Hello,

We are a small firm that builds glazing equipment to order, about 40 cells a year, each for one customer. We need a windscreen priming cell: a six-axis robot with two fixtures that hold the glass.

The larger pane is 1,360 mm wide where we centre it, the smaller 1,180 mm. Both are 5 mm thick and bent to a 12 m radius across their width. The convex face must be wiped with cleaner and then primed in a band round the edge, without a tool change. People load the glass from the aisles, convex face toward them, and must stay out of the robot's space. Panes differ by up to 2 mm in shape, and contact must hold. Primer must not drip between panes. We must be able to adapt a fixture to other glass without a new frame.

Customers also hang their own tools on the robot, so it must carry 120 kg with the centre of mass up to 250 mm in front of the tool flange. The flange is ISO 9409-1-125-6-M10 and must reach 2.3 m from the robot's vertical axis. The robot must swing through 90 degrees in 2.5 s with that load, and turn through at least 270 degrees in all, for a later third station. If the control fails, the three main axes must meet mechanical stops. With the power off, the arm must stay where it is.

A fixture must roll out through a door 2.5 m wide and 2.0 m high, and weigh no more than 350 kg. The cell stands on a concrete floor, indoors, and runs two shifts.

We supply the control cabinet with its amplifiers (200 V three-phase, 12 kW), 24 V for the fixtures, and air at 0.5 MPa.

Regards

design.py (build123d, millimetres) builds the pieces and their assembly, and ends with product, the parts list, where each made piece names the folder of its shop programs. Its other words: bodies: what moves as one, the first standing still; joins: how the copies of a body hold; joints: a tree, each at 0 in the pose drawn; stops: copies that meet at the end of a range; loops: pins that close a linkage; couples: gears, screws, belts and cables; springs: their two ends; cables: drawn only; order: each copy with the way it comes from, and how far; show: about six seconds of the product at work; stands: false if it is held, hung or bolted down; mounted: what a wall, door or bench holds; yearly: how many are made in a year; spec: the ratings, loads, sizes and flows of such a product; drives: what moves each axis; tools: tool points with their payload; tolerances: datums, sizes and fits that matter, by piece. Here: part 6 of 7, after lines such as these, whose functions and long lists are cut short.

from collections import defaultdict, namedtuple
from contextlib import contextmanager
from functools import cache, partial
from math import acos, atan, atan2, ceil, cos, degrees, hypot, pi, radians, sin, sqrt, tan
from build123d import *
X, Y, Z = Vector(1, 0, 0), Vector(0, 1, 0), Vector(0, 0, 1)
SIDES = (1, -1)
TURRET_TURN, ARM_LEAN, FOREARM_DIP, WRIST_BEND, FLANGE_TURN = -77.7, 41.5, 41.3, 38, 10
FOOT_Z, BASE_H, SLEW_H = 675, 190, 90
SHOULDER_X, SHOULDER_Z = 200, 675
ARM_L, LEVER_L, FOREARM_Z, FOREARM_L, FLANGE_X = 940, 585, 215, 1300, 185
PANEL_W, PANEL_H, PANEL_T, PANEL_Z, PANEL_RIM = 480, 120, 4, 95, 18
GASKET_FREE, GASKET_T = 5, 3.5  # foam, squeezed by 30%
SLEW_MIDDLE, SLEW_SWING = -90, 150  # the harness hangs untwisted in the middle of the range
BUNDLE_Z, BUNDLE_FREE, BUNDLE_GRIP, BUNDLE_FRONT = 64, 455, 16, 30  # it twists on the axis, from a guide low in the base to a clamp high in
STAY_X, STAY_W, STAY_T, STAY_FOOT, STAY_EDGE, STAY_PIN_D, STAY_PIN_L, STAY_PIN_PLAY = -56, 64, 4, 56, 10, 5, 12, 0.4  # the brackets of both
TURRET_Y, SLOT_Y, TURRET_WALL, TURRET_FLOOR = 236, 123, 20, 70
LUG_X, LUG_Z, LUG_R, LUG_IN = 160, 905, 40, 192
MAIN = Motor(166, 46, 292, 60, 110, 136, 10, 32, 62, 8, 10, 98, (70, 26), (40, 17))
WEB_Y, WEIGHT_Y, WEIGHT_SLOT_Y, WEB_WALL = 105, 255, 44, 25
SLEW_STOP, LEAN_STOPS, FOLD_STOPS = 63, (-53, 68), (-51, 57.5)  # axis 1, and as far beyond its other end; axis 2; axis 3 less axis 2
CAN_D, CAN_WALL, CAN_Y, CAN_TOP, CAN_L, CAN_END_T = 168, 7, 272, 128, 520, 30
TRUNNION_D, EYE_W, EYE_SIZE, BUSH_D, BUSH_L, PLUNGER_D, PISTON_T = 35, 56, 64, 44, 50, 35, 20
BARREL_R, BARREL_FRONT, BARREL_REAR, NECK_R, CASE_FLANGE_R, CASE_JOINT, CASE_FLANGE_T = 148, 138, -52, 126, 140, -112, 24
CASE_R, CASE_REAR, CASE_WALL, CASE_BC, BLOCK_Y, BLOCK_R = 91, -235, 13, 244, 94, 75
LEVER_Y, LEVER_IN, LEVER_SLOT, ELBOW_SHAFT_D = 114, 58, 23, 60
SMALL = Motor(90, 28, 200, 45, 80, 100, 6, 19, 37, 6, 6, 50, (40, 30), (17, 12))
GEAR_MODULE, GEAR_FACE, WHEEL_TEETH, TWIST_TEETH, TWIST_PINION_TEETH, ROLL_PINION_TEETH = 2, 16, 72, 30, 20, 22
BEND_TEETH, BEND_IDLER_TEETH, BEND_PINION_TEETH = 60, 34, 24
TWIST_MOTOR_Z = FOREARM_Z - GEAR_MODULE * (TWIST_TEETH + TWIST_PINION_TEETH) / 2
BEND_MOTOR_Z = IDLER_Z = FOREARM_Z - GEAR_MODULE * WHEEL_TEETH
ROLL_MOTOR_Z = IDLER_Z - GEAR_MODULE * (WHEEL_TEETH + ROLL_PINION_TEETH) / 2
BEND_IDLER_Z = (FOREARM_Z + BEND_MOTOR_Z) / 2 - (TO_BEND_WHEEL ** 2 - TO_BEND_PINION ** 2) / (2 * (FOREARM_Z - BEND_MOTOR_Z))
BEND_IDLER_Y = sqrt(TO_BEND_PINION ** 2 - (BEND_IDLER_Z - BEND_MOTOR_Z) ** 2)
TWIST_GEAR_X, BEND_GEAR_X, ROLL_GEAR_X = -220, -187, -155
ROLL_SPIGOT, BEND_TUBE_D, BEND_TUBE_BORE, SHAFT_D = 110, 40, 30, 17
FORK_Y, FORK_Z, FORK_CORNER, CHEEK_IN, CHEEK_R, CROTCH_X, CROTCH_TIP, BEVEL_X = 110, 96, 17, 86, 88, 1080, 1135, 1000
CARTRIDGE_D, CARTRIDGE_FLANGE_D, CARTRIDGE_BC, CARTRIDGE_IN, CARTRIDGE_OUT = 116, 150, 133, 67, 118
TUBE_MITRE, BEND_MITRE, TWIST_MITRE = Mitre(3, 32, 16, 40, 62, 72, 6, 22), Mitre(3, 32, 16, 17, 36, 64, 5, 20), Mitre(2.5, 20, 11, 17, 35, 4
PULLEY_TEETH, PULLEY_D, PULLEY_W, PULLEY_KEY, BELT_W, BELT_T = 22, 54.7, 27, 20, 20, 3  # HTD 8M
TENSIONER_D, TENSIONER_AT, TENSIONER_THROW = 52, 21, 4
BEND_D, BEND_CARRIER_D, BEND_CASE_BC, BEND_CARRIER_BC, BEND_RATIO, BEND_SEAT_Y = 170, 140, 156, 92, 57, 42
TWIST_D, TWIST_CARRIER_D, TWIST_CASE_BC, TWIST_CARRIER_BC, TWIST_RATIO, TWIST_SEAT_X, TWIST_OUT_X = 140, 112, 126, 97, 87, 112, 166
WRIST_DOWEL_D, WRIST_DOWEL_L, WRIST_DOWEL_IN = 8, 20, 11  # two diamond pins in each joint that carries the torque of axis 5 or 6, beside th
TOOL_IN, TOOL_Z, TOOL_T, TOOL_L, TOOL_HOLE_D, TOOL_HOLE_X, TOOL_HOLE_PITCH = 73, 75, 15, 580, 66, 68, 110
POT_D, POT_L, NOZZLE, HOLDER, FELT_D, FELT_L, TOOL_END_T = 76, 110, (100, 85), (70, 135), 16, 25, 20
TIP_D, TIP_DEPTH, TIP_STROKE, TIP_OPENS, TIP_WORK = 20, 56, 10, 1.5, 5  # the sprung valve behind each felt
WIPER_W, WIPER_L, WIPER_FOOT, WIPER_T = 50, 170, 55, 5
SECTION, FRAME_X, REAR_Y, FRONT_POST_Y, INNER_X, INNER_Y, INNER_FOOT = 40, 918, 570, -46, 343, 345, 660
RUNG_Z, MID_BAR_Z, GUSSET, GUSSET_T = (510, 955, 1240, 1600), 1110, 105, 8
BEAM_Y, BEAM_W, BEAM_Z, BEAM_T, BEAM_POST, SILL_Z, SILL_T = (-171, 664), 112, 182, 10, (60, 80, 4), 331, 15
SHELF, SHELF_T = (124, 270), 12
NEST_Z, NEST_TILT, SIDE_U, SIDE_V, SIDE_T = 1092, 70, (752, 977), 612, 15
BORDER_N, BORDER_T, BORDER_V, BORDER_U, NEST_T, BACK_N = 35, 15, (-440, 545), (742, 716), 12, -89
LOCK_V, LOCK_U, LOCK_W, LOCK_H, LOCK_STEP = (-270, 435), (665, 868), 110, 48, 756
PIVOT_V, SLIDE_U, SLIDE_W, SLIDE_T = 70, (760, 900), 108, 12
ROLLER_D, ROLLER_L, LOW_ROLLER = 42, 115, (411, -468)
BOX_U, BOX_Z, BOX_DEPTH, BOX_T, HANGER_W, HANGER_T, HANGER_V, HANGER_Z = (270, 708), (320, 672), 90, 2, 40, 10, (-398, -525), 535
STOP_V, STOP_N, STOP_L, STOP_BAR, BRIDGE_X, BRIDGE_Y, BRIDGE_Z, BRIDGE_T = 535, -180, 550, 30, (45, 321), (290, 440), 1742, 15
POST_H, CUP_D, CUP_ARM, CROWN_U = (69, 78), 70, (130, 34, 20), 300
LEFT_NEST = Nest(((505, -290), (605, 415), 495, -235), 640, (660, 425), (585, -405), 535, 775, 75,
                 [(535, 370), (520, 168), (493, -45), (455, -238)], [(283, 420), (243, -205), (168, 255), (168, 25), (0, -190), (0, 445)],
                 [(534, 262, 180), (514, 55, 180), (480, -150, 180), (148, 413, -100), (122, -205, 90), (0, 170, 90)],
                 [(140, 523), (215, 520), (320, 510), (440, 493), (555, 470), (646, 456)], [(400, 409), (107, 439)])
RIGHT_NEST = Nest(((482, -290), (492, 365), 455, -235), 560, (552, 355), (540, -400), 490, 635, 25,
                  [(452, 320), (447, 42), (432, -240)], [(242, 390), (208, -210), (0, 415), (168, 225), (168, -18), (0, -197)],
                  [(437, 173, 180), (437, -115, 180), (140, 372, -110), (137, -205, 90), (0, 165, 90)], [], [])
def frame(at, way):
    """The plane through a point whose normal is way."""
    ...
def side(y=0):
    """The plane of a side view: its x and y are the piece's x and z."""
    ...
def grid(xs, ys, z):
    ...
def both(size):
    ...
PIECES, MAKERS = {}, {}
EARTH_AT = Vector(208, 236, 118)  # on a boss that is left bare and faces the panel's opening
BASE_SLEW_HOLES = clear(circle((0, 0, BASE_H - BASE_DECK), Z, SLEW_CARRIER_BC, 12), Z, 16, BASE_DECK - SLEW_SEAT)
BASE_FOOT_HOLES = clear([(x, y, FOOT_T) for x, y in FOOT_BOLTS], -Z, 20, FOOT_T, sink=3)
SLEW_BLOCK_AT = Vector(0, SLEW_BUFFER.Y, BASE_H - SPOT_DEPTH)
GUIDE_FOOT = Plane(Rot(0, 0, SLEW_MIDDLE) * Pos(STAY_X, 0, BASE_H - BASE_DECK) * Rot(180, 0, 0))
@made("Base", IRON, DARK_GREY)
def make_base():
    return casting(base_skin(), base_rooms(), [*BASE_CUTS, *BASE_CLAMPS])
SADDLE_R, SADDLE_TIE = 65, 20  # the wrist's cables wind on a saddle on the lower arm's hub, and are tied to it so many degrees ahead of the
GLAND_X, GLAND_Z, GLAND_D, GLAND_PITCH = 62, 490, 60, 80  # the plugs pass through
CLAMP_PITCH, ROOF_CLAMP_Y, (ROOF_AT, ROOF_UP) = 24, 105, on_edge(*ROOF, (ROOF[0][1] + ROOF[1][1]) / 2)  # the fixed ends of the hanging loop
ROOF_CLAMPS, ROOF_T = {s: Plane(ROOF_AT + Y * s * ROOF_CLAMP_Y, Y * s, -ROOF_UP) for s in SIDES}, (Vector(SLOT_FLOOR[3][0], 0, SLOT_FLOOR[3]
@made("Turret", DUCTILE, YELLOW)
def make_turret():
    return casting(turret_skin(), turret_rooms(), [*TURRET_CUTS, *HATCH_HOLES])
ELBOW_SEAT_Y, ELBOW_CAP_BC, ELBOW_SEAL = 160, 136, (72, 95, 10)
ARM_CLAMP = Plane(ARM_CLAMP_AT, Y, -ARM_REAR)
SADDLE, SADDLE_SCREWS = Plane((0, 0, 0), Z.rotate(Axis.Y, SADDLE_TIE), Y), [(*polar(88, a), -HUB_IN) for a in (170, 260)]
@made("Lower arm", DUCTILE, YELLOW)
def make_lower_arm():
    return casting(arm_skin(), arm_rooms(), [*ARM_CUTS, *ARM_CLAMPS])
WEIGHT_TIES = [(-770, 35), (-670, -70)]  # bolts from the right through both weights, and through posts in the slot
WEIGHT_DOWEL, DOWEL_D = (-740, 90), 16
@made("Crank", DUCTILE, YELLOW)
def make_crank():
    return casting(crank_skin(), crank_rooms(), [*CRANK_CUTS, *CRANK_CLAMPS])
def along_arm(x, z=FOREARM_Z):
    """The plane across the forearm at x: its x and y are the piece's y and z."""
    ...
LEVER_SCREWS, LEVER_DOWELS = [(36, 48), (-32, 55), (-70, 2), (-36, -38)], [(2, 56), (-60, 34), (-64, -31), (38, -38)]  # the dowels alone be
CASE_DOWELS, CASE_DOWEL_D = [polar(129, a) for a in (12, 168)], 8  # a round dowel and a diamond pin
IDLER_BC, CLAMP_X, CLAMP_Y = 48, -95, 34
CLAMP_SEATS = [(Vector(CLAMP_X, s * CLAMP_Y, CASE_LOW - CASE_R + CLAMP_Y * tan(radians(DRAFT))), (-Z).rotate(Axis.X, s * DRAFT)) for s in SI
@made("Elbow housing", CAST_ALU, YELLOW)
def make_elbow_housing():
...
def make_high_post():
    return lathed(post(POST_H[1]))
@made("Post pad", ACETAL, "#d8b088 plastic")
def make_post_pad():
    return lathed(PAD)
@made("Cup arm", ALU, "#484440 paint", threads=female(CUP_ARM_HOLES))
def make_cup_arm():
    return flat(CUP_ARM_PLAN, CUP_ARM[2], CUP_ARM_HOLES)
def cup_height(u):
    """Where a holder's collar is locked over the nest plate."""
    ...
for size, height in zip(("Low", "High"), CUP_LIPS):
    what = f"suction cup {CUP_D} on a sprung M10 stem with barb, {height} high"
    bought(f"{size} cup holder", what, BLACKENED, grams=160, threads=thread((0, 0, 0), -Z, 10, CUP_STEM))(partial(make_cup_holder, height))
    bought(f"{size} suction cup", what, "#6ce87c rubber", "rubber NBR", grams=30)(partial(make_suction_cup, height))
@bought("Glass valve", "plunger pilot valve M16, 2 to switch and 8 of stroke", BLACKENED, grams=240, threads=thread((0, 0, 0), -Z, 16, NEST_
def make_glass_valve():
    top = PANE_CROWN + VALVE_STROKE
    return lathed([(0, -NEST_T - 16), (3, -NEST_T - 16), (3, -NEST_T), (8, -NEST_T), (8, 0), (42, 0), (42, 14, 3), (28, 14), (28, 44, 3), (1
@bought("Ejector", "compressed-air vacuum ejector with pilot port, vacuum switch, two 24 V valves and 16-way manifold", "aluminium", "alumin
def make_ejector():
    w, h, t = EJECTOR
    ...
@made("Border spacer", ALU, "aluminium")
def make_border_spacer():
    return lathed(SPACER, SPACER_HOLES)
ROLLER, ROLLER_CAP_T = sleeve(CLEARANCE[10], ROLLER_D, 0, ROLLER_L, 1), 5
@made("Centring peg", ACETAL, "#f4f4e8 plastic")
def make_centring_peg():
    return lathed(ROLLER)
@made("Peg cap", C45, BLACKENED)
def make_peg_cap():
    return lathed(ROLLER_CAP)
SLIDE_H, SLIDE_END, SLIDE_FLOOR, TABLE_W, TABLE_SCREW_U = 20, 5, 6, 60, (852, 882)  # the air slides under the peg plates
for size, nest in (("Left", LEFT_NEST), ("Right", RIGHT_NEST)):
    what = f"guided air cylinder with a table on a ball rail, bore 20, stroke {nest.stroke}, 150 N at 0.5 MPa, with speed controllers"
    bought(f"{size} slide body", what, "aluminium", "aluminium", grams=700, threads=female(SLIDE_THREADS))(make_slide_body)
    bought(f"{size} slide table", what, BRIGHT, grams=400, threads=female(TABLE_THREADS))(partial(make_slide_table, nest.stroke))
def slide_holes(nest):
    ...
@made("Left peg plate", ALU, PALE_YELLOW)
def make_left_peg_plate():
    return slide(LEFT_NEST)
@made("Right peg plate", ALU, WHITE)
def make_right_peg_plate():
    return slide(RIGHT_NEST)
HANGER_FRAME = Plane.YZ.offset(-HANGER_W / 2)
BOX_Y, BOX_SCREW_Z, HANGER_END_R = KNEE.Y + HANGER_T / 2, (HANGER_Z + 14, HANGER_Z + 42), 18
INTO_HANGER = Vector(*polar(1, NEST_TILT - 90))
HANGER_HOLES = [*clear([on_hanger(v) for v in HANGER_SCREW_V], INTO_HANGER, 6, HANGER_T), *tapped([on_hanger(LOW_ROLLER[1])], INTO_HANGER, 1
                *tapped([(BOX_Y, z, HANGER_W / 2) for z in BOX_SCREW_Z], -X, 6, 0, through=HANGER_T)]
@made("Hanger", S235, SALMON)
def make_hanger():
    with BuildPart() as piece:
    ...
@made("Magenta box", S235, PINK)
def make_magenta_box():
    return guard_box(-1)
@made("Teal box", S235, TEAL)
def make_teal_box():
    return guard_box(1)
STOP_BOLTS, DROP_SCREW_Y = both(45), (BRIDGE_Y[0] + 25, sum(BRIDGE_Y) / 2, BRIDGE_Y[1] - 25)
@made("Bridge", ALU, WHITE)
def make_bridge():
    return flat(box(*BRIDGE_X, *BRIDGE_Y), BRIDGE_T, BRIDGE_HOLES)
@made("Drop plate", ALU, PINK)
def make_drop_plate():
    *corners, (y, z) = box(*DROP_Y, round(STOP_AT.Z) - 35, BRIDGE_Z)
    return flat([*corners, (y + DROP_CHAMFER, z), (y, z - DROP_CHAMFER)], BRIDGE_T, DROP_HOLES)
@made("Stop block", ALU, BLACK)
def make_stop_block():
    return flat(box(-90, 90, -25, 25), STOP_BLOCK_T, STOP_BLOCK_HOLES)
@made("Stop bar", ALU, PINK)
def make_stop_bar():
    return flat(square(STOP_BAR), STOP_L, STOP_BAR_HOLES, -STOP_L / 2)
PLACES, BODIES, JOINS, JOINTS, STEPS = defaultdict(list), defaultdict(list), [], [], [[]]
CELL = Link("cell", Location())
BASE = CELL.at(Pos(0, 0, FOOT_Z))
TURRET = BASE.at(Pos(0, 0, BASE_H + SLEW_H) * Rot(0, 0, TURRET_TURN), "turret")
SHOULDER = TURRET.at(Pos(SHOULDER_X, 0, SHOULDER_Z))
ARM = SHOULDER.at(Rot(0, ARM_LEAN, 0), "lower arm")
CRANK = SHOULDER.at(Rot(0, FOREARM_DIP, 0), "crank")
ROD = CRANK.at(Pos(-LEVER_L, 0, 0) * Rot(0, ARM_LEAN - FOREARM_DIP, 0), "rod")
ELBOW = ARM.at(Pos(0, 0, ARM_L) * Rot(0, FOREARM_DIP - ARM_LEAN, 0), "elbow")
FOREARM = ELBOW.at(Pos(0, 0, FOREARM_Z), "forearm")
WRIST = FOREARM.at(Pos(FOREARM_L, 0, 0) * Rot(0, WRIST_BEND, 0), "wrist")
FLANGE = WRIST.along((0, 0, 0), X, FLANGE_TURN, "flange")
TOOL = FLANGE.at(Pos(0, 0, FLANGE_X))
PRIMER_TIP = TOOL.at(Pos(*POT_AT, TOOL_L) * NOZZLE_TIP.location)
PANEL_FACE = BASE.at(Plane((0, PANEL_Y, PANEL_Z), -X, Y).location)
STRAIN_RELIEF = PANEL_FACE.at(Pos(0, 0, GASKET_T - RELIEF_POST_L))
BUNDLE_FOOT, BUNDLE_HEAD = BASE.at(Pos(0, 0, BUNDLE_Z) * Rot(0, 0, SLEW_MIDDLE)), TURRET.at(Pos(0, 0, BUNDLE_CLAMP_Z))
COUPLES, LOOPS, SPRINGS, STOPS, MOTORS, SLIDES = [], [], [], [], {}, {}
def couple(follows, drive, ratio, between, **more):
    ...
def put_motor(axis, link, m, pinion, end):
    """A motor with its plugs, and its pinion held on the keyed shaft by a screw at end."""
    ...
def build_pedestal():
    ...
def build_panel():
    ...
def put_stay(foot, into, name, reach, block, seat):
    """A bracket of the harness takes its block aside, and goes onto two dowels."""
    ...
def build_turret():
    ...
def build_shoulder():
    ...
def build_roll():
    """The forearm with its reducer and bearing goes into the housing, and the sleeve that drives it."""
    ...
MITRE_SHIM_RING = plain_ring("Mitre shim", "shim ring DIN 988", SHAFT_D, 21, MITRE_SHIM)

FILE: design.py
def put_wheel(link, name, w):
    link.key(w.bore, wheel_key(w).at.Z, w.key)
    link.put(name, way=-Z, travel=w.end - w.x + 10)
    link.lock(wheel_screw(w), w.bore, 8)


def put_mitre(link, name, g):
    """A mitre gear on its shaft; the link's origin is the apex."""
    link.key(g.bore, mitre_key(g), g.key)
    copy = link.put(name, way=-Z, travel=40)
    link.lock(mitre_screw(g), g.bore, 8)
    return copy


def build_wrist_shafts(sleeve):
    tube, shaft = (FOREARM.along((0, 0, 0), X, -90, body) for body in ("bend tube", "twist shaft"))
    FOREARM.along((0, 0, 0), X).rings("6008", NOSE_SEAT, tube.body, Z, 25, seat="Forearm-1")
    support = plain_ring("Support ring", "support ring DIN 988 SS", BEND_TUBE_D, 50, SUPPORT_T)
    with tube.group("bend tube", -Z, 1180):
        JOINS.append([tube.put("Bend tube"), "Bearing 6008 inner ring-1", "press"])
        tube.put(support, Pos(0, 0, TUBE_STEPS[1]), Z, 90)
    tube.put(support, Pos(0, 0, TUBE_SEAT), -Z, 60)
    tube.step([tube.add("Steady bush"), steady := tube.add("Steady sleeve")], Z, 620)
    JOINS.append([steady, "Bend tube-1", "press"])
    sleeve.rings("61908", ROLL_GEAR_X, tube.body, -Z, 50, "Bend tube-1", "Roll sleeve-1")
    put_wheel(tube, "Bend wheel", BEND_WHEEL)
    apex = lambda link: link.at(Pos(0, 0, BEVEL_X) * Rot(180, 0, 0))
    tube.put("Mitre spacer", way=Z, travel=70)
    put_mitre(apex(tube), "Tube mitre gear", TUBE_MITRE)
    with shaft.group("twist shaft", Z, 1200):
        shaft.put("Twist shaft")
        front = tube.rings("6903", SHAFT_SEATS[1], shaft.body, Z, 50, "Twist shaft-1")
        shaft.put(MITRE_SHIM_RING, Pos(0, 0, TUBE_TIP), Z, 30)
        put_mitre(apex(shaft), "Twist mitre gear", TWIST_MITRE)
    JOINS.append([front[1], "Bend tube-1", "press"])
    tube.rings("6903", BEND_GEAR_X, shaft.body, -Z, 50, "Twist shaft-1", "Bend tube-1")
    put_wheel(shaft, "Twist wheel", TWIST_WHEEL)
    tube.joint("J5 tube", FOREARM.body)
    shaft.joint("J6 shaft", FOREARM.body)
    couple("J5 idler", "J5 tube", -BEND_TEETH / BEND_IDLER_TEETH, ["Bend idler-1", "Bend wheel-1"])
    couple("J5 motor", "J5 idler", -BEND_IDLER_TEETH / BEND_PINION_TEETH, ["Bend pinion-1", "Bend idler-1"])
    couple("J6 motor", "J6 shaft", -TWIST_TEETH / TWIST_PINION_TEETH, ["Twist pinion-1", "Twist wheel-1"])

def meshing(turn, teeth, other, y, z):
    """How a gear with other teeth is turned, that lies y and z from the one it meshes with."""
    toward = degrees(atan2(z, y))
    return toward + 180 - 180 / other + (toward - turn) * teeth / other


def put_bend_idler(turn):
    stud = ELBOW.along((0, BEND_IDLER_Y, BEND_IDLER_Z), X)
    idler, pin = stud.at(Rot(0, 0, turn), "bend idler"), stud.put("Idler stud", way=Z, travel=20)
    with idler.group("bend idler", Z, 30):
        wheel = idler.put("Bend idler")
        JOINS.append([idler.rings("6005", BEND_GEAR_X, ELBOW.body, -Z, 25, seat=wheel)[0], pin, "press"])
        idler.put("Idler circlip", Pos(0, 0, BEND_GEAR_X), -Z, 15, snap=wheel)
    stud.put(plain_ring("Stud washer", "washer ISO 7093", 10.5, 30, STUD_WASHER_T), Pos(0, 0, BEND_IDLER_FRONT), Z, 15)
    stud.screws(screw(10, 60), [(0, 0, BEND_IDLER_FRONT + STUD_WASHER_T)], Z)
    idler.joint("J5 idler", ELBOW.body)


def build_gear_case():
    idler_turn = meshing(-90, BEND_TEETH, BEND_IDLER_TEETH, BEND_IDLER_Y, BEND_IDLER_Z - FOREARM_Z)
    pinion_turn = meshing(idler_turn, BEND_IDLER_TEETH, BEND_PINION_TEETH, -BEND_IDLER_Y, BEND_MOTOR_Z - BEND_IDLER_Z)
    first, second = (Vector(CASE_JOINT, y, FOREARM_Z + z) for y, z in CASE_DOWELS)
    ELBOW.along(first, X).put(dowel(CASE_DOWEL_D, 24), Pos(0, 0, -12), -Z, 25, press="Elbow housing-1")
    ELBOW.put(diamond_pin(CASE_DOWEL_D, WRIST_DOWEL_L, WRIST_DOWEL_IN), Plane(second, first - second, -X).location, -X, 25, press="Elbow housing-1")
    with ELBOW.group("gear case", -X, 130):
        ELBOW.put("Gear case")
        for axis, z, pinion, blank, turn in (("J6", TWIST_MOTOR_Z, "Twist pinion", TWIST_PINION, 90 + 180 / TWIST_PINION_TEETH),
                                             ("J4", ROLL_MOTOR_Z, "Roll pinion", ROLL_PINION, 90), ("J5", BEND_MOTOR_Z, "Bend pinion", BEND_PINION, pinion_turn)):
            motor = ELBOW.along((CASE_REAR, 0, z), X)
            with motor.group(axis + " motor", -Z, 145):
                put_motor(axis, motor, SMALL, (pinion, turn), blank[-1][1])
            motor.fasten(motor_holes(SMALL), 22)
        put_bend_idler(idler_turn)
        ELBOW.grease(CASE_GREASE)
    ELBOW.fasten(CASE_HOLES, 30)
    for (at, out), s in zip(CLAMP_SEATS, SIDES):
        clamp = ELBOW.along(at, out, 90 * (1 + s))
        clamp.put("Cable clamp", way=Z, travel=20)
        clamp.screws(screw(6, 25, BUTTON), [(0, 0, CLAMP_H)], Z)
    with ELBOW.group("motor hood", Z, 160):
        ELBOW.put("Motor hood")
        ELBOW.put("Hood cap", way=-X, travel=30)
        for at, way in HOOD_CAP_SCREWS:
            ELBOW.put("Tapping screw", frame(at, -way).location, -way, 20)
    ELBOW.screws(screw(5, 12), [Vector(p) - Z * 5 for p in HOOD_SCREWS], Z)


def put_cross_shaft(name, x, s, turn, housing, shaft, inner):
    """A cartridge with its shaft, bearings, pulley and inner gear, on side s of the fork."""
    fixed = FOREARM.along((x, 0, 0), Y * s)
    link = fixed.at(Rot(0, 0, turn), name)
    with fixed.group(name, Z, 130):
        seat = fixed.put(housing)
        fixed.put(seal(*CROSS_SEAL), Pos(0, 0, CROSS_SEAL_Y) * Rot(180, 0, 0), -Z, 30, press=seat)
        with link.group(name + " and bearing", -Z, 90):  # the bearing is pressed against the collar first, and then into its seat by its outer ring
            spindle = link.put(shaft)
            rings = fixed.rings("6003", CARTRIDGE_IN, name, Z, 90, spindle)
        JOINS.append([rings[1], seat, "press"])
        fixed.rings("6003", CARTRIDGE_OUT - BEARINGS["6003"][2], name, Z, 50, spindle, seat)
        link.key(SHAFT_D, PULLEY_MID, PULLEY_KEY)
        pulley = link.put("Pulley" if x == BEVEL_X else "Open pulley", way=Z, travel=40)
        link.lock(PULLEY_SCREW, SHAFT_D, 12)
        if inner[1]:
            gear = put_mitre(link, *inner)
        else:
            link.key(SHAFT_D, mitre_key(BEND_MITRE), BEND_MITRE.key)
            gear = link.put(inner[0], way=-Z, travel=40)
            link.lock(BEND_INPUT_SCREW, SHAFT_D, 8)
    fixed.fasten(*((CARTRIDGE_HOLES, 20, BUTTON) if inner[1] else (BEND_PLATE_RIM, 16)))
    link.joint(name, FOREARM.body)
    return pulley, gear


def build_wrist():
    FOREARM.put("Wrist fork", way=X, travel=190)
    FOREARM.fasten(FORK_HOLES, 50)
    FOREARM.grease(FORK_GREASE)
    FOREARM.put("Crotch gasket", along_arm(CROTCH_X, 0).location, X, 330)
    FOREARM.put("Crotch cover", way=X, travel=330)
    FOREARM.fasten(CROTCH_HOLES, 20)
    nose, pivot, shaft = WRIST.along((0, 0, 0), X), WRIST.along((0, 0, 0), -Y), WRIST.along((0, 0, 0), X, 0, "twist input")
    with FOREARM.group("wrist body", X, 260):
        body = WRIST.put("Wrist body")
        WRIST.grease(WRIST_GREASE)
        for holes in (TWIST_CASE_DOWELS, BEND_CASE_DOWELS):
            WRIST.pins(holes, body)
        with nose.group("J6 input", Z, 160):
            spindle = shaft.put("Twist reducer input shaft")
            nose.rings("6003", TWIST_SEAT_X - QUILL_RING, shaft.body, -Z, 100, spindle)
            nose.put("Twist quill", way=-Z, travel=100)
            nose.rings("6003", QUILL_TIP, shaft.body, -Z, 40, spindle)
            shaft.put(MITRE_SHIM_RING, Pos(0, 0, TWIST_MITRE.end), -Z, 30)
            last = put_mitre(shaft, "Twist mitre gear", TWIST_MITRE)
        nose.fasten(QUILL_HOLES, 16, BUTTON, further=[Z * 50])
        nose.step([nose.add("Twist reducer case"), FLANGE.add("Twist reducer carrier")], Z, 70)
        nose.fasten(TWIST_CASE_HOLES, 55)
        FLANGE.put("Tool flange", way=Z, travel=20)
        FLANGE.pins(FLANGE_DOWELS, "Tool flange-1", FLANGE_X - TWIST_OUT_X, head_first=True, travel=40)
        FLANGE.fasten(FLANGE_HOLES, 25)
        pivot.step([pivot.add("Bend reducer case"), FOREARM.along((FOREARM_L, 0, 0), -Y).add("Bend reducer carrier")], Z, 70)
        pivot.fasten(BEND_CASE_HOLES, 45)
        WRIST.along((0, 0, 0), Y).rings("61914", CARTRIDGE_IN, FOREARM.body, Z, 25, seat=body)
    half = 180 / TWIST_MITRE.teeth
    bend = [put_cross_shaft("J5 cross shaft", BEVEL_X, -1, 180 / BEND_MITRE.teeth, "Cartridge", "Bend cross shaft", ("Bend mitre gear", BEND_MITRE)),
            put_cross_shaft("J5 input", FOREARM_L, -1, 0, "Bend plate", "Bend cross shaft", ("Bend reducer input gear", None))]
    plate = FOREARM.along((FOREARM_L, 0, 0), -Y)
    plate.pins(BEND_PLATE_DOWELS[0], "Wrist fork-1", CARTRIDGE_OUT - FORK_Y)
    plate.pins(BEND_PLATE_DOWELS[1], "Bend plate-1", CARTRIDGE_OUT - BEND_OUT_Y, head_first=True, travel=55)
    plate.fasten(BEND_PLATE_HOLES, 40)
    twist = [put_cross_shaft("J6 cross shaft", BEVEL_X, 1, half, "Cartridge", "Twist cross shaft", ("Twist mitre gear", TWIST_MITRE)),
             put_cross_shaft("J6 relay", FOREARM_L, 1, WRIST_BEND + half, "Cartridge", "Twist cross shaft", ("Twist mitre gear", TWIST_MITRE))]
    belts = []
    for s in (-1, 1):
        cheek = FOREARM.along((BELT_X, 0, 0), Y * s)
        belts.append(cheek.add("Belt"))
        cheek.step(belts[-1:], in_place="wound")  # hooked over the flanged pulley and slid onto the open one, before the roller goes in
        tensioner = cheek.at(Pos(0, TENSIONER_AT, 0))
        tensioner.step([tensioner.add("Tensioner sleeve"), tensioner.add("Tensioner roller")], Z, 45)
        tensioner.fasten(TENSIONER_HOLE, 40)
        cover = FOREARM.at(Rot(90 * (1 - s), 0, 0) * Pos(0, FORK_Y, 0))
        cover.put("Cheek cover", way=Y, travel=50)
        cover.fasten(COVER_HOLES, 55)
        cover.put("Cover plug", frame(PLUG_HOLE[0].at, Y).location, Y, 18)
    shaft.joint("J6 input", WRIST.body)
    couple("J5 input", "J5", BEND_RATIO - 1, [bend[1][1], "Bend reducer case-1"], unit=True)
    couple("J5 cross shaft", "J5 input", 1, [bend[0][0], bend[1][0]], belt=belts[0])
    couple("J5 tube", "J5 cross shaft", 1, ["Tube mitre gear-1", bend[0][1]])
    couple("J6 input", "J6", TWIST_RATIO, ["Twist reducer input shaft-1", "Twist reducer carrier-1"], unit=True)
    couple("J6 relay", "J6 input", -1, [twist[1][1], last])
    couple("J6 cross shaft", "J6 relay", 1, [twist[0][0], twist[1][0]], belt=belts[1])
    couple("J6 shaft", "J6 cross shaft", 1, ["Twist mitre gear-1", twist[0][1]])


def put_cup(name, link, s, face, length):
    cup = link.along((-LEVER_L, s * face, 0), Y * s)
    cup.put(name, way=Z, travel=20)
    cup.screws(screw(16, length), [(0, 0, CUP_FLOOR)], Z)


def build_linkage():
    """The levers and the rod go on the housing, and all of it into the fork of the lower arm."""
    with ARM.group("upper arm", Z, 330):
        build_wrist_shafts(build_roll())
        build_gear_case()
        build_wrist()
        ELBOW.put("Right lever", way=-Y, travel=110)
        ELBOW.fasten(lever_holes(-1), 45, FLAT_HEAD, -0.3)
        eye = ROD.at(Plane.XZ.location)
        with eye.group("rod", -Z, 140):
            link = eye.put("Link rod")
            rings = [eye.at(Pos(0, y, 0)).rings("3208", -ROD_BEARING[2] / 2, body, Z, 40, seat=link) for y, body in ((0, CRANK.body), (ARM_L, ELBOW.body))]
        ELBOW.put("Left lever", way=Y, travel=110)
        ELBOW.fasten(lever_holes(1), 45, FLAT_HEAD, -0.3)
        for s in SIDES:  # the dowel holes are reamed through each lever into the housing, once it is screwed on
            for x, z in LEVER_DOWELS:
                ELBOW.along((x, s * BLOCK_Y, z), Y * s).put(hard_dowel(DOWEL_D, 40), Pos(0, 0, -20), Z, 45, press="Elbow housing-1")
        ELBOW.along((-LEVER_L, 0, 0), Y).put("Rod pin", way=Z, travel=230, press=rings[1][0])
        for s in SIDES:
            put_cup("Lever cup", ELBOW, s, LEVER_Y, 40)
    for s in SIDES:
        CRANK.along((-LEVER_L, 0, 0), Y * s).put("Rod spacer", way=Z, travel=100, press="Crank-1")
    CRANK.along((-LEVER_L, 0, 0), Y).put("Rod pin", way=Z, travel=230, press=rings[0][0])
    shaft = ELBOW.along((0, 0, 0), Y).put("Elbow shaft", way=Z, travel=400)
    for s in SIDES:
        boss = ARM.along((0, 0, ARM_L), Y * s)
        pivot = ELBOW.along((0, 0, 0), Y * s)
        pivot.put("Locking cones", way=Z, travel=130, clamp=[shaft, "Elbow housing-1"])
        pivot.put("Elbow spacer", way=Z, travel=115)
        boss.put(seal(*ELBOW_SEAL), Pos(0, 0, ELBOW_SEAT_Y - ELBOW_SEAL[2] - 2), Z, 60, press="Lower arm-1")
        boss.rings("32212", ELBOW_SEAT_Y, ELBOW.body, Z, 50, shaft, "Lower arm-1")
        pivot.put("Elbow end plate", way=Z, travel=20)
        pivot.fasten(SHAFT_PLATE_HOLES, 35, FLAT_HEAD, -0.3)
        boss.put("Elbow shim", way=Z, travel=20)
        boss.put("Elbow cap", way=Z, travel=20)
        boss.fasten(ELBOW_CAP_HOLES, 25)
        CRANK.along((WEIGHT_DOWEL[0], s * WEB_Y, WEIGHT_DOWEL[1]), Y * s).put(dowel(DOWEL_D, 36), Pos(0, 0, -18), Z, 30, press="Crank-1")
        CRANK.put("Left weight" if s > 0 else "Right weight", side(WEIGHT_Y if s > 0 else -WEB_Y).location, Y * s, 40)
    CRANK.screws(WEIGHT_BOLT, [(x, -WEIGHT_Y, z) for x, z in WEIGHT_TIES], -Y)
    for s in SIDES:
        put_cup("Pin cup", CRANK, s, WEIGHT_Y, 180)
    fold = [round(angle + ARM_LEAN - FOREARM_DIP, 1) for angle in FOLD_STOPS]
    ROD.joint("rod foot", CRANK.body, Y, [-fold[1], -fold[0]])
    ELBOW.joint("elbow pivot", ARM.body, Y, fold)
    LOOPS.append({"between": [ROD.body, ELBOW.body], "at": ROD.point((0, 0, ARM_L)), "axis": ROD.way(Y)})


def build_balancer(name, s):
    aim = degrees(atan2(TO_ELBOW.X, TO_ELBOW.Z))
    can = ARM.at(Pos(0, s * CAN_Y, ARM_L) * Rot(0, aim - ARM_LEAN, 0), name + " can")
    plunger, eye = can.at(Location(), name + " plunger"), can.at(Pos(0, 0, LUG_AT), name + " plunger")
    with can.group(name + " balancer", Y * s, 80):
        tube = can.put("Can")
        head = can.put("Can head", way=Z, travel=20, weld=tube)
        top = can.put("Can eye", way=Z, travel=20, weld=head)
        can.put("Bush", Rot(90, 0, 0), Y, 70, press=top)
        with can.group(name + " plunger", -Z, 400):
            plunger.put("Plunger")
            plunger.put("Piston", Pos(0, 0, PISTON_Z), Z, 20)
            plunger.screws(screw(16, 60), [(0, 0, PISTON_Z + PISTON_T)], Z)
        spring = can.put("Balancer spring", Pos(0, 0, SPRING_FOOT), -Z, 480)
        end = can.put("Can end", way=-Z, travel=200)
        can.put("Bush", Pos(0, 0, CAN_FOOT + EYE_W / 2), -Z, 200, press=end)
        for hole in CAN_HOLES:
            can.fasten([hole], 25, BUTTON)
        plunger.screws(screw(16, 50, GRUB), [(0, 0, PLUNGER_FOOT - 20)], -Z)
        foot = eye.put("Plunger eye", way=-Z, travel=35)
        eye.put("Bush", Rot(90, 0, 0), Y, 70, press=foot)
    for link in (ARM.along((0, 0, ARM_L), Y * s), TURRET.along((LUG_X, 0, LUG_Z), Y * s)):
        link.washer((0, 0, EYE_OUT), Z, 10, 20, BUTTON)
    can.joint(name + " can", ARM.body, Y, [-30, 30])
    plunger.joint(name + " plunger", can.body, Z, [-95, 110], "slide")
    LOOPS.append({"between": [plunger.body, TURRET.body], "at": eye.point(), "axis": eye.way(Y)})
    SPRINGS.append({"copy": spring, "from": [can.body, can.point((0, 0, SPRING_FOOT))], "to": [plunger.body, can.point((0, 0, PISTON_Z))]})


def put_tip(link, name):
    """A felt on its sprung valve: it floats on the glass, and is fed only while it is pressed."""
    plunger = link.at(Location(), name)
    parts = [link.add("Tip valve body"), plunger.add("Tip valve plunger"), link.add("Tip valve spring", Pos(0, 0, TIP_SEAT[1]))]
    link.step(parts, Z, TIP_DEPTH + 10)
    plunger.put("Felt tip", Pos(0, 0, FELT_Z), Z, 20, press=parts[1])
    plunger.joint(name, link.body, Z, [-TIP_STROKE, 0], "slide")
    STOPS.extend({"joint": name, "at": at, "between": parts[1::-1]} for at in (-TIP_STROKE, 0))
    SPRINGS.append({"copy": parts[2], "from": [link.body, link.point(Z * TIP_SEAT[1])], "to": [name, link.point(Z * (TIP_SEAT[1] + TIP_SPRING))]})


def build_tool():
    FLANGE.put(diamond_pin(10, 24, 10), Pos(*TOOL_DOWEL, FLANGE_X), Z, 25, press="Tool flange-1")
    TOOL.put("Tool adapter", way=Z, travel=30)
    TOOL.fasten(ADAPTER_HOLES, 25)
    head, plates = TOOL.at(Pos(0, 0, HEAD_Z0)), [TOOL.at(Plane((x, 0, 0), Z, -X).location) for x in (TOOL_IN + TOOL_T, -TOOL_IN)]
    with TOOL.group("tool", Z, 40):
        head.put("Head plate")
        head.put("Nozzle block", Pos(*POT_AT, TOOL_END_T), Z, 20)
        head.fasten([h for h in HEAD_HOLES if h.screw == 6], 30)
        head.put("Primer pot", Pos(*POT_AT), -Z, 45)
        put_tip(PRIMER_TIP, "primer tip")
        with TOOL.group("cleaner", X, 30):
            plates[0].put("Tool plate")
            holder = TOOL.at(Pos(TOOL_IN + TOOL_T + HOLDER_AXIS, 0, HOLDER_SEAT - 12))
            holder.put("Cleaner holder", way=X, travel=20)
            plates[0].screws(screw(6, 25, BUTTON), grid([HOLDER_SEAT], HOLDER_SCREWS, TOOL_T), Z)
            holder.put("Primer pot", way=-Z, travel=45)
            put_tip(holder.at(HOLDER_TIP.location), "cleaner tip")
        plates[1].put("Tool plate", way=Z, travel=20)
        for s in SIDES:
            TOOL.screws(screw(6, 25, BUTTON), [(s * (TOOL_IN + TOOL_T), y, HEAD_Z0 + TOOL_END_T / 2) for y in HEAD_SCREWS], X * s)
        guard = TOOL.at(Plane((WIPER_W - 12 - TOOL_IN - TOOL_T / 2, 0, 0), Z, -X).location)
        guard.put("Edge guard", way=Y, travel=20)
        guard.fasten(WIPER_HOLES, 16)
    for s in SIDES:
        TOOL.screws(screw(6, 25, BUTTON), [(s * (TOOL_IN + TOOL_T), y, TOOL_END_T / 2) for y in TOOL_SIDE_SCREWS], X * s)


def build_robot():
    with BASE.group("base and turret", Z, 60):
        BASE.put("Base")
        earth = BASE.along(EARTH_AT, Y)
        earth.put("Earth lug", way=Z, travel=20)
        earth.screws(screw(6, 12), [(0, 0, LUG_T)], Z)
        block = BASE.at(Pos(SLEW_BLOCK_AT))
        block.put("Slew block", way=Z, travel=20)
        block.fasten(SLEW_BLOCK_HOLES, 90)
        for hole in SLEW_BLOCK_THREADS:
            block.buffer(hole.at, -hole.way)
        put_stay(BASE.at(GUIDE_FOOT.location), "Base-1", "Guide bracket", GUIDE_REACH, "Bundle guide", BUNDLE_FOOT)
        build_panel()
        with TURRET.group("turret", Z, 30):
            build_turret()
        BASE.fasten(BASE_SLEW_HOLES, 60)
    BASE.fasten(BASE_FOOT_HOLES[:2], 45, further=[Z * 60, -Y * 450])
    BASE.fasten(BASE_FOOT_HOLES[2:], 45)
    build_shoulder()
    build_linkage()
    for name, s in (("left", 1), ("right", -1)):
        build_balancer(name, s)
    build_tool()


def put_bar(link, name, place, length, way, travel):
    """A bar that takes slot nuts: they are slid into it aside. Gives the list that holds them."""
    with link.group(f"{name} {len(PLACES[name]) + 1}", way, travel):
        link.put(name, place)
        link.at(place).step(nuts := [], -Z, round(length) + 30)
    return nuts


def slot_screws(link, nuts, seats, out, along, t):
    """Screws through a piece of thickness t, into nuts in the slot under these points."""
    nuts.extend(link.add("Slot nut", Plane(Vector(p) - out * LIP, along.cross(out), out).location) for p in seats)
    link.screws(screw(8, t + 10, BUTTON), [Vector(p) + out * t for p in seats], out)


def core_screws(link, seats, out):
    """Screws across one bar, into the core of the bar that butts on it."""
    link.screws(screw(8, 60, BUTTON), [Vector(p) + out * HALF for p in seats], out)


def put_gusset(link, corner, web, *legs):
    """Each leg is the way along a bar, and that bar's nuts; the web lies to the side named."""
    (a, _), (b, _) = legs if legs[0][0].cross(legs[1][0]).dot(web) > 0 else legs[::-1]
    link.put("Gusset", Plane(corner, a, web).location, web, 45)
    for (along, nuts), (out, _) in (legs, legs[::-1]):
        slot_screws(link, nuts, [Vector(corner) + along * LEG_SCREW], out, along, LEG_T)

def build_side_frame(trolley, s):
    """One side of a trolley: sill, posts, rungs and slant."""
    x, plane, up_slant = s * FRAME_X, trolley.at(NEST), Y.rotate(Axis.X, NEST_TILT)
    sill = trolley.at(Pos(x, 0, SILL_Z))
    sill.put("Sill")
    rear = put_bar(trolley, "Rear post", Pos(x, REAR_Y, SILL_TOP), BAR_L["rear_post"], Z, 20)
    trolley.put("Front post", Pos(x, FRONT_POST_Y, SILL_TOP), Z, 20)
    sill.fasten(POST_SCREWS, 35, FLAT_HEAD, -0.3)
    rungs = []
    for name, z, length, up in zip(("First", "Second", "Third", "Top"), RUNG_Z, RUNG_L, (1, -1, 1, -1)):
        rungs.append(put_bar(trolley, name + " rung", Plane((x, REAR_Y - HALF, z), Z, -Y).location, length, X * s, 60))
        put_gusset(trolley, (x, REAR_Y - HALF, z + up * HALF), X * s, (-Y, rungs[-1]), (Z * up, rear))
    core_screws(trolley, [(x, FRONT_POST_Y, RUNG_Z[0])], Z)
    slant = put_bar(trolley, "Slant", NEST * Plane((x, SLANT_V[0], SLANT_N), X, Y).location, BAR_L["slant"], -Y, 30)
    for rung, z, length in zip(rungs, RUNG_Z, RUNG_L):
        first = Vector(x - s * HALF, REAR_Y - HALF - length - HALF / sin(radians(NEST_TILT)), z)
        trolley.put("Tie plate", Plane(first, Y, -X * s).location, -X * s, 20)
        slot_screws(trolley, slant, [first], -X * s, up_slant, LEG_T)
        slot_screws(trolley, rung, [first + Y * y for y in TIE_SCREWS[1:]], -X * s, Y, LEG_T)
    for v in LOCK_V:
        plane.put("Brown stop" if s > 0 else "Pink stop", Plane((x + s * (HALF + SHELF_T * (s < 0)), v, -SIDE_T - REAR_STOP_GAP), -Z, X).location, X * s, 20)
        slot_screws(plane, slant, [(x + s * HALF, v + dv, SLANT_N) for dv in REAR_STOP_SCREWS], X * s, Y, SHELF_T)
    return rear


def build_frame(trolley, side_name):
    posts, levels, across_at = {}, (RUNG_Z[0], MID_BAR_Z, RUNG_Z[-1]), lambda z: frame((HALF - FRAME_X, REAR_Y, z), X).location
    for s in SIDES:
        with trolley.group(f"{side_name} frame side {s}", X * s, 30):
            posts[s] = build_side_frame(trolley, s)
        if s > 0:
            low = put_bar(trolley, "Cross bar", across_at(levels[0]), BAR_L["cross_bar"], Y, 60)
            trolley.put("Cross bar", across_at(levels[1]), Y, 60)
    for s in SIDES:
        x, end = s * INNER_X, s * (FRAME_X - HALF)
        top = put_bar(trolley, "Top bar", frame((end, REAR_Y, levels[2]), -X * s).location, BAR_L["top_bar"], Y, 60)
        core_screws(trolley, [(s * FRAME_X, REAR_Y, z) for z in levels], X * s)
        trolley.put("Stub", frame((x, REAR_Y - HALF, levels[1]), -Y).location, -Y, 30)
        stub = put_bar(trolley, "Stub", frame((x, REAR_Y - HALF, levels[2]), -Y).location, BAR_L["stub"], -Y, 30)
        inner = put_bar(trolley, "Inner post", Pos(x, INNER_Y, INNER_FOOT), BAR_L["inner_post"], -Y, 30)
        for y, out in ((REAR_Y, Y), (INNER_Y, -Y)):
            core_screws(trolley, [(x, y, z) for z in levels[1:]], out)
        for nuts, z, up in ((top, levels[2], -1), (low, levels[0], 1)):
            put_gusset(trolley, (end, REAR_Y, z + up * HALF), -Y, (-X * s, nuts), (Z * up, posts[s]))
        put_gusset(trolley, (x, INNER_Y + HALF, levels[2] - HALF), X, (Y, stub), (-Z, inner))
        trolley.put("Shelf", Pos(x, 0, TOP_Z), Z, 20)
        for nuts, y, along in zip((top, stub), SHELF_SCREW_Y, (X, Y)):
            slot_screws(trolley, nuts, [(x, y, TOP_Z)], Z, along, SHELF_T)
    for y in RISER_Y:
        trolley.put("Riser", Pos(RISER_X, y, TOP_Z + SHELF_T), Z, 20)
    trolley.screws(screw(8, 30, BUTTON), grid([RISER_X], RISER_Y, TOP_Z), -Z)


def build_beam(trolley, side_name, s):
    beam = trolley.at(Pos(s * FRAME_X, 0, 0))
    with beam.group(f"{side_name} beam {s}", -Z, 20):
        low = beam.put(f"{side_name} beam plate", Pos(0, 0, BEAM_Z))
        posts = [beam.put(f"{side_name} beam post", Pos(0, y, BEAM_Z + BEAM_T), Z, 20, weld=low) for y in BEAM_POST_Y]
        beam.put(f"{side_name} beam plate", Pos(0, 0, SILL_Z - BEAM_T), Z, 20, weld=posts)
        for y in CASTOR_Y:
            castor = beam.at(Pos(0, y, 0))
            castor.step([castor.add("Castor fork"), castor.add("Castor wheel", frame(AXLE, X).location)], -Z, 20)
            castor.screws(screw(8, 16), [(x, y, BEAM_Z - CASTOR_T) for x, y, _ in CASTOR_SCREWS], -Z)
    beam.screws(screw(8, 25, BUTTON), [(x, y, SILL_TOP) for x, y, _ in SILL_SCREWS], Z)


def build_nest(plane, side_name, nest, rails):
    """The border with the nest plate behind it, and all that they carry."""
    face, top = plane.at(Pos(0, 0, BORDER_N)), BORDER_N + BORDER_T
    frame_plate = face.put(f"{side_name} border")
    face.put(f"{side_name} nest plate", Pos(0, 0, -NEST_T), -Z, 20)
    face.screws(screw(6, 25), [(u, v, -NEST_T) for u, v in nest_screws(nest)], -Z)
    for name, height, spots in (("Low post", POST_H[0], nest.low_posts), ("High post", POST_H[1], nest.high_posts)):
        tops = [(u, v, pane_back(abs(u) + REST_R)) for u, v in paired(spots)]
        face.step(posts := [face.add(name, Pos(u, v, n - height)) for u, v, n in tops], Z, 40)
        face.step([face.add(lock_nut(8), Pos(u, v, -NEST_T - THIN_NUTS[8][1])) for u, v, _ in tops], -Z, 25)
        face.step(pads := [face.add("Post pad", Pos(p)) for p in tops], Z, 30)
        JOINS.extend([pad, rest, "press"] for pad, rest in zip(pads, posts))
    cups = [cup_frame(cup) for cup in paired(nest.cups)]
    face.put("Glass valve", Pos(VALVE_AT), Z, 40)
    face.step([face.add("Cup arm", cup) for cup in cups], Z, 30)
    face.screws(screw(8, 30), [(cup * Pos(CUP_SCREW, 0, CUP_ARM[2])).position for cup in cups], Z)
    face.step([face.add(lock_nut(10), cup * Pos(0, 0, CUP_ARM[2])) for cup in cups], Z, 20)
    for cup in cups:
        size = "High" if abs(cup.position.X) < CROWN_U else "Low"
        face.step([face.add(f"{size} {name}", cup * Pos(0, 0, cup_height(cup.position.X))) for name in ("cup holder", "suction cup")], Z, 70)
    if nest.pins:
        face.step(pins := [face.add(dowel(*BORDER_PIN), Pos(p)) for p in paired(nest.pins)], Z, 25)
        JOINS.extend([pin, frame_plate, "press"] for pin in pins)
    face.put("Ejector", Pos(0, EJECTOR_V, -NEST_T - EJECTOR[2]), -Z, 20)
    face.screws(screw(6, 40), [(x, EJECTOR_V, -NEST_T - EJECTOR[2]) for x, *_ in EJECTOR_SCREWS], -Z)
    for s, name in zip(SIDES, rails):
        rail_link = plane.at(rail_frame(nest, s).location)
        rail_link.put(name, way=Z, travel=20)
        rail_link.screws(screw(6, 25, BUTTON), [(x, y, RAIL_T) for x, y, _ in rail_screws(nest)], Z)
    sill = plane.at(Pos(0, 0, top + ARCH_T))
    for s, name in zip(SIDES, ("sill lip", "mirrored lip")):
        sill.put(f"{side_name} sill rail", Pos(0, 0, -ARCH_T * (s > 0)) * Rot(0, 90 * (1 - s), 0), Z, 20)
        sill.put(f"{side_name} {name}", way=Z, travel=20)
        sill.fasten(lip_holes(s), 70)


def put_peg(link):
    link.put("Centring peg", way=Z, travel=20)
    link.put("Peg cap", Pos(0, 0, ROLLER_L), Z, 20)
    link.screws(screw(10, 130), [(0, 0, ROLLER_L + ROLLER_CAP_T)], Z)


def put_slide(link, side_name, nest, name):
    """The pegs close on the pane from both sides and centre it; they draw back once the cups hold it."""
    table = link.at(Location(), name)
    link.step(parts := [link.add(f"{side_name} slide body"), table.add(f"{side_name} slide table")], Z, 20)
    link.screws(screw(8, 25), [(u, v, -SIDE_T) for u, v, _ in SLIDE_BOLTS], -Z)
    plate = table.at(Pos(0, 0, SLIDE_H + 1))
    plate.put(f"{side_name} peg plate", way=Z, travel=20)
    plate.fasten(slide_holes(nest), 20, BUTTON)
    put_peg(plate.at(Pos(nest.roller_u, 0, SLIDE_T)))
    table.at(Pos(sum(TABLE_SCREW_U) / 2, 0, SLIDE_H / 2)).joint(name, link.body, -X, [0, nest.stroke], "slide")
    STOPS.extend({"joint": name, "at": at, "between": parts[::-1]} for at in (0, nest.stroke))
    SLIDES[name] = (nest.stroke, parts)


def build_top_stop(trolley):
    stop = trolley.at(NEST * Pos(0, STOP_V, STOP_N))
    with trolley.group(f"top stop {len(PLACES['Bridge']) + 1}", Y.rotate(Axis.X, NEST_TILT), 260):
        trolley.put("Drop plate", Plane.YZ.offset(BRIDGE_X[0]).location)
        stop.put("Stop block", Plane((BRIDGE_X[0], 0, 0), Z, -X).location, -X, 20)
        stop.put("Stop bar", way=-X, travel=20)
        stop.screws(screw(8, 65), [(BRIDGE_X[0] + BRIDGE_T, 0, n) for n in STOP_BOLTS], X)
        for s in SIDES:
            stop.put("Glass buffer", frame((0, 0, s * STOP_L / 2), Z * s).location, Z * s, 20)
        trolley.put("Bridge", Pos(0, 0, BRIDGE_Z), Z, 20)
        trolley.screws(screw(6, 25, BUTTON), grid([BRIDGE_X[0] + BRIDGE_T / 2], DROP_SCREW_Y, BRIDGE_Z + BRIDGE_T), Z)
    trolley.screws(screw(8, 35, BUTTON), grid([RISER_X], RISER_Y, BRIDGE_Z + BRIDGE_T), Z)


def build_fixture(side_name, nest, rails):
    trolley = CELL.at(STATIONS[side_name])
    plane = trolley.at(NEST)
    with trolley.group(f"{side_name} fixture", -Y, 600):
        build_frame(trolley, side_name)
        for s in SIDES:
            build_beam(trolley, side_name, s)
            half = plane.at(Rot(0, 0, 90 * (1 - s)))
            for v in SIDE_SCREW_V:
                half.put("Slot nut", Pos(FRAME_X, s * v, -SIDE_T - LIP), Y * s, SLANT_V[1] - v + 30)
            with plane.group(f"{side_name} side plate {s}", Z, 40):
                plane.put("White side plate" if s > 0 else "Cream side plate", Pos(0, 0, -SIDE_T * (s > 0)) * Rot(0, 90 * (1 - s), 0))
                for v in LOCK_V:
                    half.put("Brown lock block" if s > 0 else "Pink lock block", Pos(0, s * v, 0), Z, 20)
                half.screws(screw(8, 30), grid(LOCK_BOLT_U, [s * v for v in LOCK_V], -SIDE_T), -Z)
                put_slide(half.at(Pos(0, s * PIVOT_V, 0)), side_name, nest, f"{side_name.lower()} peg {1 + (s < 0)}")
            half.screws(screw(8, 25, BUTTON), grid([FRAME_X], SIDE_SCREW_V, 0), Z)
        with plane.group(f"{side_name} nest", Z, 150):
            build_nest(plane, side_name, nest, rails)
        plane.screws(screw(6, 25, BUTTON), [(u, v, BORDER_N + BORDER_T) for u, v in BORDER_SCREWS], Z)
        for s, name in zip(SIDES, ("Teal box", "Magenta box")):
            hanger = trolley.at(Pos(s * LOW_ROLLER[0], 0, 0) * HANGER_FRAME.location)
            hanger.put("Hanger", way=INTO_HANGER, travel=20)
            hanger.screws(screw(6, 20), [h.at + h.way * HANGER_T for h in HANGER_HOLES if h.screw], INTO_HANGER)
            trolley.put(name, Pos(s * sum(BOX_U) / 2, BOX_Y, BOX_Z[0]), -Z, 150)
            trolley.screws(screw(6, 10, BUTTON), [(s * LOW_ROLLER[0], BOX_Y + BOX_T, z) for z in BOX_SCREW_Z], Y)
            put_peg(plane.at(Pos(s * LOW_ROLLER[0], LOW_ROLLER[1], BORDER_N)))
        if nest is RIGHT_NEST:
            plane.step([plane.add("Border spacer", Pos(*p, BACK_N + BORDER_T)) for p in SPACER_AT], -Z, 20)
            plane.screws(screw(8, 30, BUTTON), [(*p, BORDER_N + BORDER_T) for p in SPACER_AT], Z)
            plane.put("Right border", Pos(0, 0, BACK_N), -Z, 15)
            plane.screws(screw(8, 30, BUTTON), [(*p, BACK_N) for p in SPACER_AT], -Z)
        build_top_stop(trolley)
        for s in SIDES:
            trolley.put("Slot nut", Plane((s * (INNER_X + HALF - LIP), INNER_Y, DOCK_Z), Y, X * s).location, -Z, 90)
    for s in SIDES:
        dock = trolley.at(Pos(s * DOCK_X, 0, 0))
        dock.put("Dock block", Pos(0, DOCK_REACH[side_name], FOOT_Z), Z, 30)
        dock.put("Dock bar", Plane((0, INNER_Y - HALF, DOCK_Z), X, Y).location, X * s, 45)
        dock.screws(screw(8, 50), [(s * HALF, INNER_Y, DOCK_Z)], X * s)
        dock.screws(screw(10, 80), [(0, DOCK_REACH[side_name], DOCK_Z + HALF)], Z)

def copies(name):
    piece = MAKERS[name]()
    return [place * piece for place in PLACES[name]]


build_pedestal()
build_fixture("Left", LEFT_NEST, ("White rail", "Yellow rail"))
build_fixture("Right", RIGHT_NEST, ("Cyan rail", "Green rail"))
build_robot()

TURRET.joint("J1", CELL.body, Z, [SLEW_MIDDLE - SLEW_SWING - TURRET_TURN, SLEW_MIDDLE + SLEW_SWING - TURRET_TURN], after={"J2": -ARM_LEAN, "J3": -FOREARM_DIP})
ARM.joint("J2", TURRET.body, Y, [-50 - ARM_LEAN, 65 - ARM_LEAN], after={"J3": -30, "J5": -WRIST_BEND})
CRANK.joint("J3", TURRET.body, Y, [-30 - FOREARM_DIP, 115 - FOREARM_DIP])
FOREARM.joint("J4", ELBOW.body, X, [-240, 240], after={"J3": -FOREARM_DIP})
WRIST.joint("J5", FOREARM.body, Y, [-120 - WRIST_BEND, 120 - WRIST_BEND], after={"J3": -FOREARM_DIP})
FLANGE.joint("J6", WRIST.body, Z, [-360, 360], after={"J3": -FOREARM_DIP})


# Cables: each runs from a socket of the base through the strain relief, round a service loop that lets the panel come out by 200, up axis 1 from the guide to the clamp, and on to its plug

ROBOT_CABLE = "torsion-rated robot cable, shielded, PUR sheath, +-360 deg/m"
UNDER_Z, LOOP_X = -64, -508
RISEN_X = -172  # the wrist cables rise close behind their clamps on the elbow, over the edge of the lower arm's crotch
BIGHT_X, BIGHT_PITCH, BIGHT_Y, BIGHT_Z = 44, 17, -185, 118  # the service loop's inner lanes beside the guide, their pitch, where it turns, and its upper leg
FAN_R, FAN_ANGLES = 67, (52, 51, 52, 58)  # above the clamp each row bends away to the side, between the wall of the tail and the motor of axis 1
GLAND_BEND, GLAND_HEADING = 50, 82  # the cables of axes 2 and 3 turn up past the edge of the roof, and out through their glands
SLEW_LOOPS = [(70, 190, 220), (85, 205, 195)]  # where those of axis 1 turn, on their way down and up into its plugs
HANG_X, HANG_Z = 328, 320  # the outer leg of the loop that hangs in the turret, and the height at which it turns
BOW_X, BOW_Y, BOW_Z = 5, 76, 490  # the crown of the bow in the lower arm, whose slack lets the elbow fold to its stop
CABLES = []


def lay(d, stations, finish="black rubber", **more):
    CABLES.append({"d": d, "finish": finish, **more, "through": [[link.body, link.point(p), link.way(Vector(way).normalized())] for link, p, way in stations]})


def socket_pin(k, at=(0, 0)):
    return PANEL_FACE, Vector(SOCKET_X[k], 0, GASKET_T + PANEL_T - SOCKET_BACK) + Vector(*at), -Z


def through_relief(k):
    return [(STRAIN_RELIEF, (HARNESS_LANES[k], 0, z), -Z) for z in (0, -RELIEF_T)]


def service_loop(k):
    """Forward past the guide's bracket, down, back along the floor and up into the guide; power on one side, and encoders on the other."""
    (_, at, level), x = BUNDLE[k], -HARNESS_LANES[k]
    lane = BIGHT_X + BIGHT_PITCH * (5 - k) if k < 6 else -BIGHT_X - BIGHT_PITCH * (k - 6)
    r, foot = (BIGHT_Z - level) / 2, at.rotate(Axis.Z, SLEW_MIDDLE) + Z * level
    front = Vector(lane, BIGHT_Y - r, level)
    back = (foot - front).normalized()
    loop = [((max(x, lane, key=abs), STAY_T - STAY_X, BUNDLE_Z), -Y), ((lane, BIGHT_Y, BIGHT_Z), -Y), (front + Z * r, -Z), (front + back * r, back), (foot - back * (BUNDLE_Z - level), back)]
    return [(BASE, p, way) for p, way in loop]


def past_slew_motor(k, s):
    """The end of the bend above the clamp, from which the cable runs over the motor's plugs into side s of the turret's belly."""
    at, way = BUNDLE[k].at, Vector(*polar(1, s * FAN_ANGLES[k // 3]))
    return BUNDLE_HEAD, at + Z * BUNDLE_GRIP + (way + Z) * (FAN_R - s * at.Y), way


def from_socket(k, s):
    """The harness's cable k, from its socket up axis 1 and into side s of the turret."""
    socket = socket_pin(k) if k < 3 else socket_pin(3, polar(11, 210 - 120 * k)) if k < 6 else socket_pin(4, polar(14, (180, 120, 240, 60, 300, 0)[k - 6]))
    upright = [(block, BUNDLE[k].at + Z * z, Z) for block in (BUNDLE_FOOT, BUNDLE_HEAD) for z in (0, BUNDLE_GRIP)]
    return [socket, *through_relief(k), *service_loop(k), *upright, past_slew_motor(k, s)]


def into_plug(axis, lead):
    link, m, _ = MOTORS[axis]
    plug = link.at(motor_sockets(m)[lead].location)
    if m is MAIN:
        return [(plug, (PLUG_TAIL + 30, 0, PLUG_KNEE), -X), (plug, (PLUG_TAIL, 0, PLUG_KNEE), -X)]
    return [(plug, (0, 0, PLUG_GAP + PLUG_L), -Z)]


def under_slew_plug(lead):
    """A loop in the belly, from which a cable of axis 1 rises into its plug."""
    plug, tail, _ = into_plug("J1", lead)[0]
    down, below = Vector(SLEW_LOOPS[lead]), (TURRET.place.inverse() * plug.place * Pos(tail)).position
    up = Vector(below.X, below.Y, down.Z)
    return [(TURRET, down, -Z), (TURRET, (down + up) / 2 - Z * (up - down).length / 2, up - down), (TURRET, up, Z)]


def lay_main_cables():
    for lead, d in enumerate((MAIN_POWER_D, ENCODER_D)):
        lay(d, [*from_socket(6 * lead, 1), *under_slew_plug(lead), *into_plug("J1", lead)], bought=ROBOT_CABLE)
        for k, axis, s in ((1, "J3", 1), (2, "J2", -1)):
            run, x, wall = from_socket(6 * lead + k, s), GLAND_X + GLAND_LANES[lead], TURRET_Y - TURRET_WALL
            corner, way = Vector(x, s * (wall - GLAND_BEND), BUNDLE_CLAMP_Z + run[-1][1].Z), Vector(*polar(1, s * GLAND_HEADING))
            rise = [(TURRET, corner - way * GLAND_BEND, way), *((TURRET, (x, corner.Y, z), Z) for z in (corner.Z + GLAND_BEND, GLAND_Z - GLAND_BEND))]
            gland = [(TURRET, (x, s * y, GLAND_Z), Y * s) for y in (wall, TURRET_Y + GLAND_T)]
            lay(d, [*run, *rise, *gland, *into_plug(axis, lead)], bought=ROBOT_CABLE)


def over_shoulder(d, s, k):
    """From the clamp under the turret's roof in a hanging loop, up through the grommet and onto the saddle.
    Leaning back, the arm winds up 115 more, and the loop rises by half of that; leaning forward, it lets down 32."""
    clamp, saddle, x, r = TURRET.at(ROOF_CLAMPS[s].location), ARM.at(SADDLE.location), ARM_LANES[2 - k], SADDLE_R + d / 2
    y, lane = s * (ROOF_CLAMP_Y + x), SADDLE_BED[0] + 0.5 + 3 * ENCODER_D + s * d * (k + 0.5)
    down, up = Vector(HANG_X, y, HANG_Z), Vector(SHOULDER_X + r, lane, HANG_Z)
    held = [(TURRET, (125, y, 385), (0.65, 0, 1)), *((clamp, (x, s * along, ARM_CLAMP_H - 9), Y * s) for along in (-20, 20))]
    loop = [(TURRET, down + Z * 95, -Z), (TURRET, down, -Z), (TURRET, (down + up) / 2 - Z * (up - down).length / 2, up - down), (TURRET, up, Z)]
    return [*held, *loop, (SHOULDER, (r, lane, 0), Z), (saddle, (r, 0, lane), -Y), (ARM, (-36, lane, 160), (-0.3, 0, 1))]


def lay_wrist_cables():
    """Power on the left and encoders on the right, over the shoulder and through the clamp in the lower arm; behind their clamps on the elbow they run close to the level of the lowest motor's underside."""
    for lead, (d, s) in enumerate(((WRIST_POWER_D, 1), (ENCODER_D, -1))):
        for k, (axis, z) in enumerate((("J4", ROLL_MOTOR_Z), ("J6", TWIST_MOTOR_Z), ("J5", BEND_MOTOR_Z))):
            y, inner = s * (CLAMP_Y + CLAMP_LANES[k]), s * (32 + 10 * k)
            held = [(ARM.at(ARM_CLAMP.location), (s * ARM_LANES[k], along, ARM_CLAMP_H - 9), Y) for along in (-20, 20)]
            bow = [(ARM, (BOW_X, s * (BOW_Y + ARM_LANES[k]), BOW_Z), Z), (ARM, (-75, s * ARM_LANES[k], 665), Z)]
            arm = [*held, *bow, (ARM, (-28, y * 0.75, 750), (0.4, 0, 1)), (ELBOW, (0, y, -135), Z)]
            at, out = CLAMP_SEATS[lead]
            clamped = at + out * CLAMP_H / 2 + out.cross(-X) * s * CLAMP_LANES[k]
            rise = [(ELBOW, (LOOP_X + 20, inner, UNDER_Z - 16), -X), (ELBOW, (LOOP_X - 8, inner, z - 30), Z)] if axis == "J4" else [(ELBOW, (LOOP_X, inner, level), Z) for level in (-20, z - 34)]
            under = [*((ELBOW, clamped + X * dx, -X) for dx in both(12)), *((ELBOW, (x, y + s * 8, UNDER_Z), -X) for x in (RISEN_X, CASE_REAR)), *((ELBOW, (x, inner, UNDER_Z), -X) for x in (-330, -430)), *rise]
            lay(d, [*from_socket((3, 11)[lead] + s * k, s), *over_shoulder(d, s, k), *arm, *under, *into_plug(axis, lead)], bought=ROBOT_CABLE)


def lay_earth_lead():
    """With a loop of its own, shorter than that of the harness."""
    x, y, lug = -HARNESS_LANES[-1], EARTH_AT.Y - 150, BASE.along(EARTH_AT, Y)
    loop = [((x, y, PANEL_Z), -Y), ((x, y - 25, PANEL_Z - 25), -Z), ((x, y, PANEL_Z - 50), Y), ((EARTH_AT.X, EARTH_AT.Y - 35, PANEL_Z - 50), Y)]
    lay(EARTH_D, [socket_pin(0, (15, 0)), *through_relief(-1), *((BASE, at, way) for at, way in loop), (lug, (0, LUG_L, 3.2), -Y)], "green rubber")


def lay_battery_leads():
    back, board = PANEL_FACE.at(Pos(0, 0, GASKET_T)), -STANDOFF_H - BOARD_T - 7
    hole = Vector(BATTERY_LEAD)
    lay(LEAD_D, [(back, hole + Z * PANEL_T, -Z), (back, hole + Z * (board - 5), -Z), (back, (BATTERY_X - 10, 12, board - 24), (-0.5, -1, 0)), (back, (BATTERY_X - 23, -10, board), Z)], "red rubber")
    for k in range(6):
        pin = Vector(SOCKET_X[-1], 0, PANEL_T - SOCKET_BACK) + Vector(*polar(5, 60 * k))
        lay(LEAD_D, [(back, (BATTERY_X - 25 + 10 * k, 9, board), -Z), (back, (BATTERY_X - 50, 4, board - 26 - 4 * k), -X), (back, pin, Z)], "red rubber")
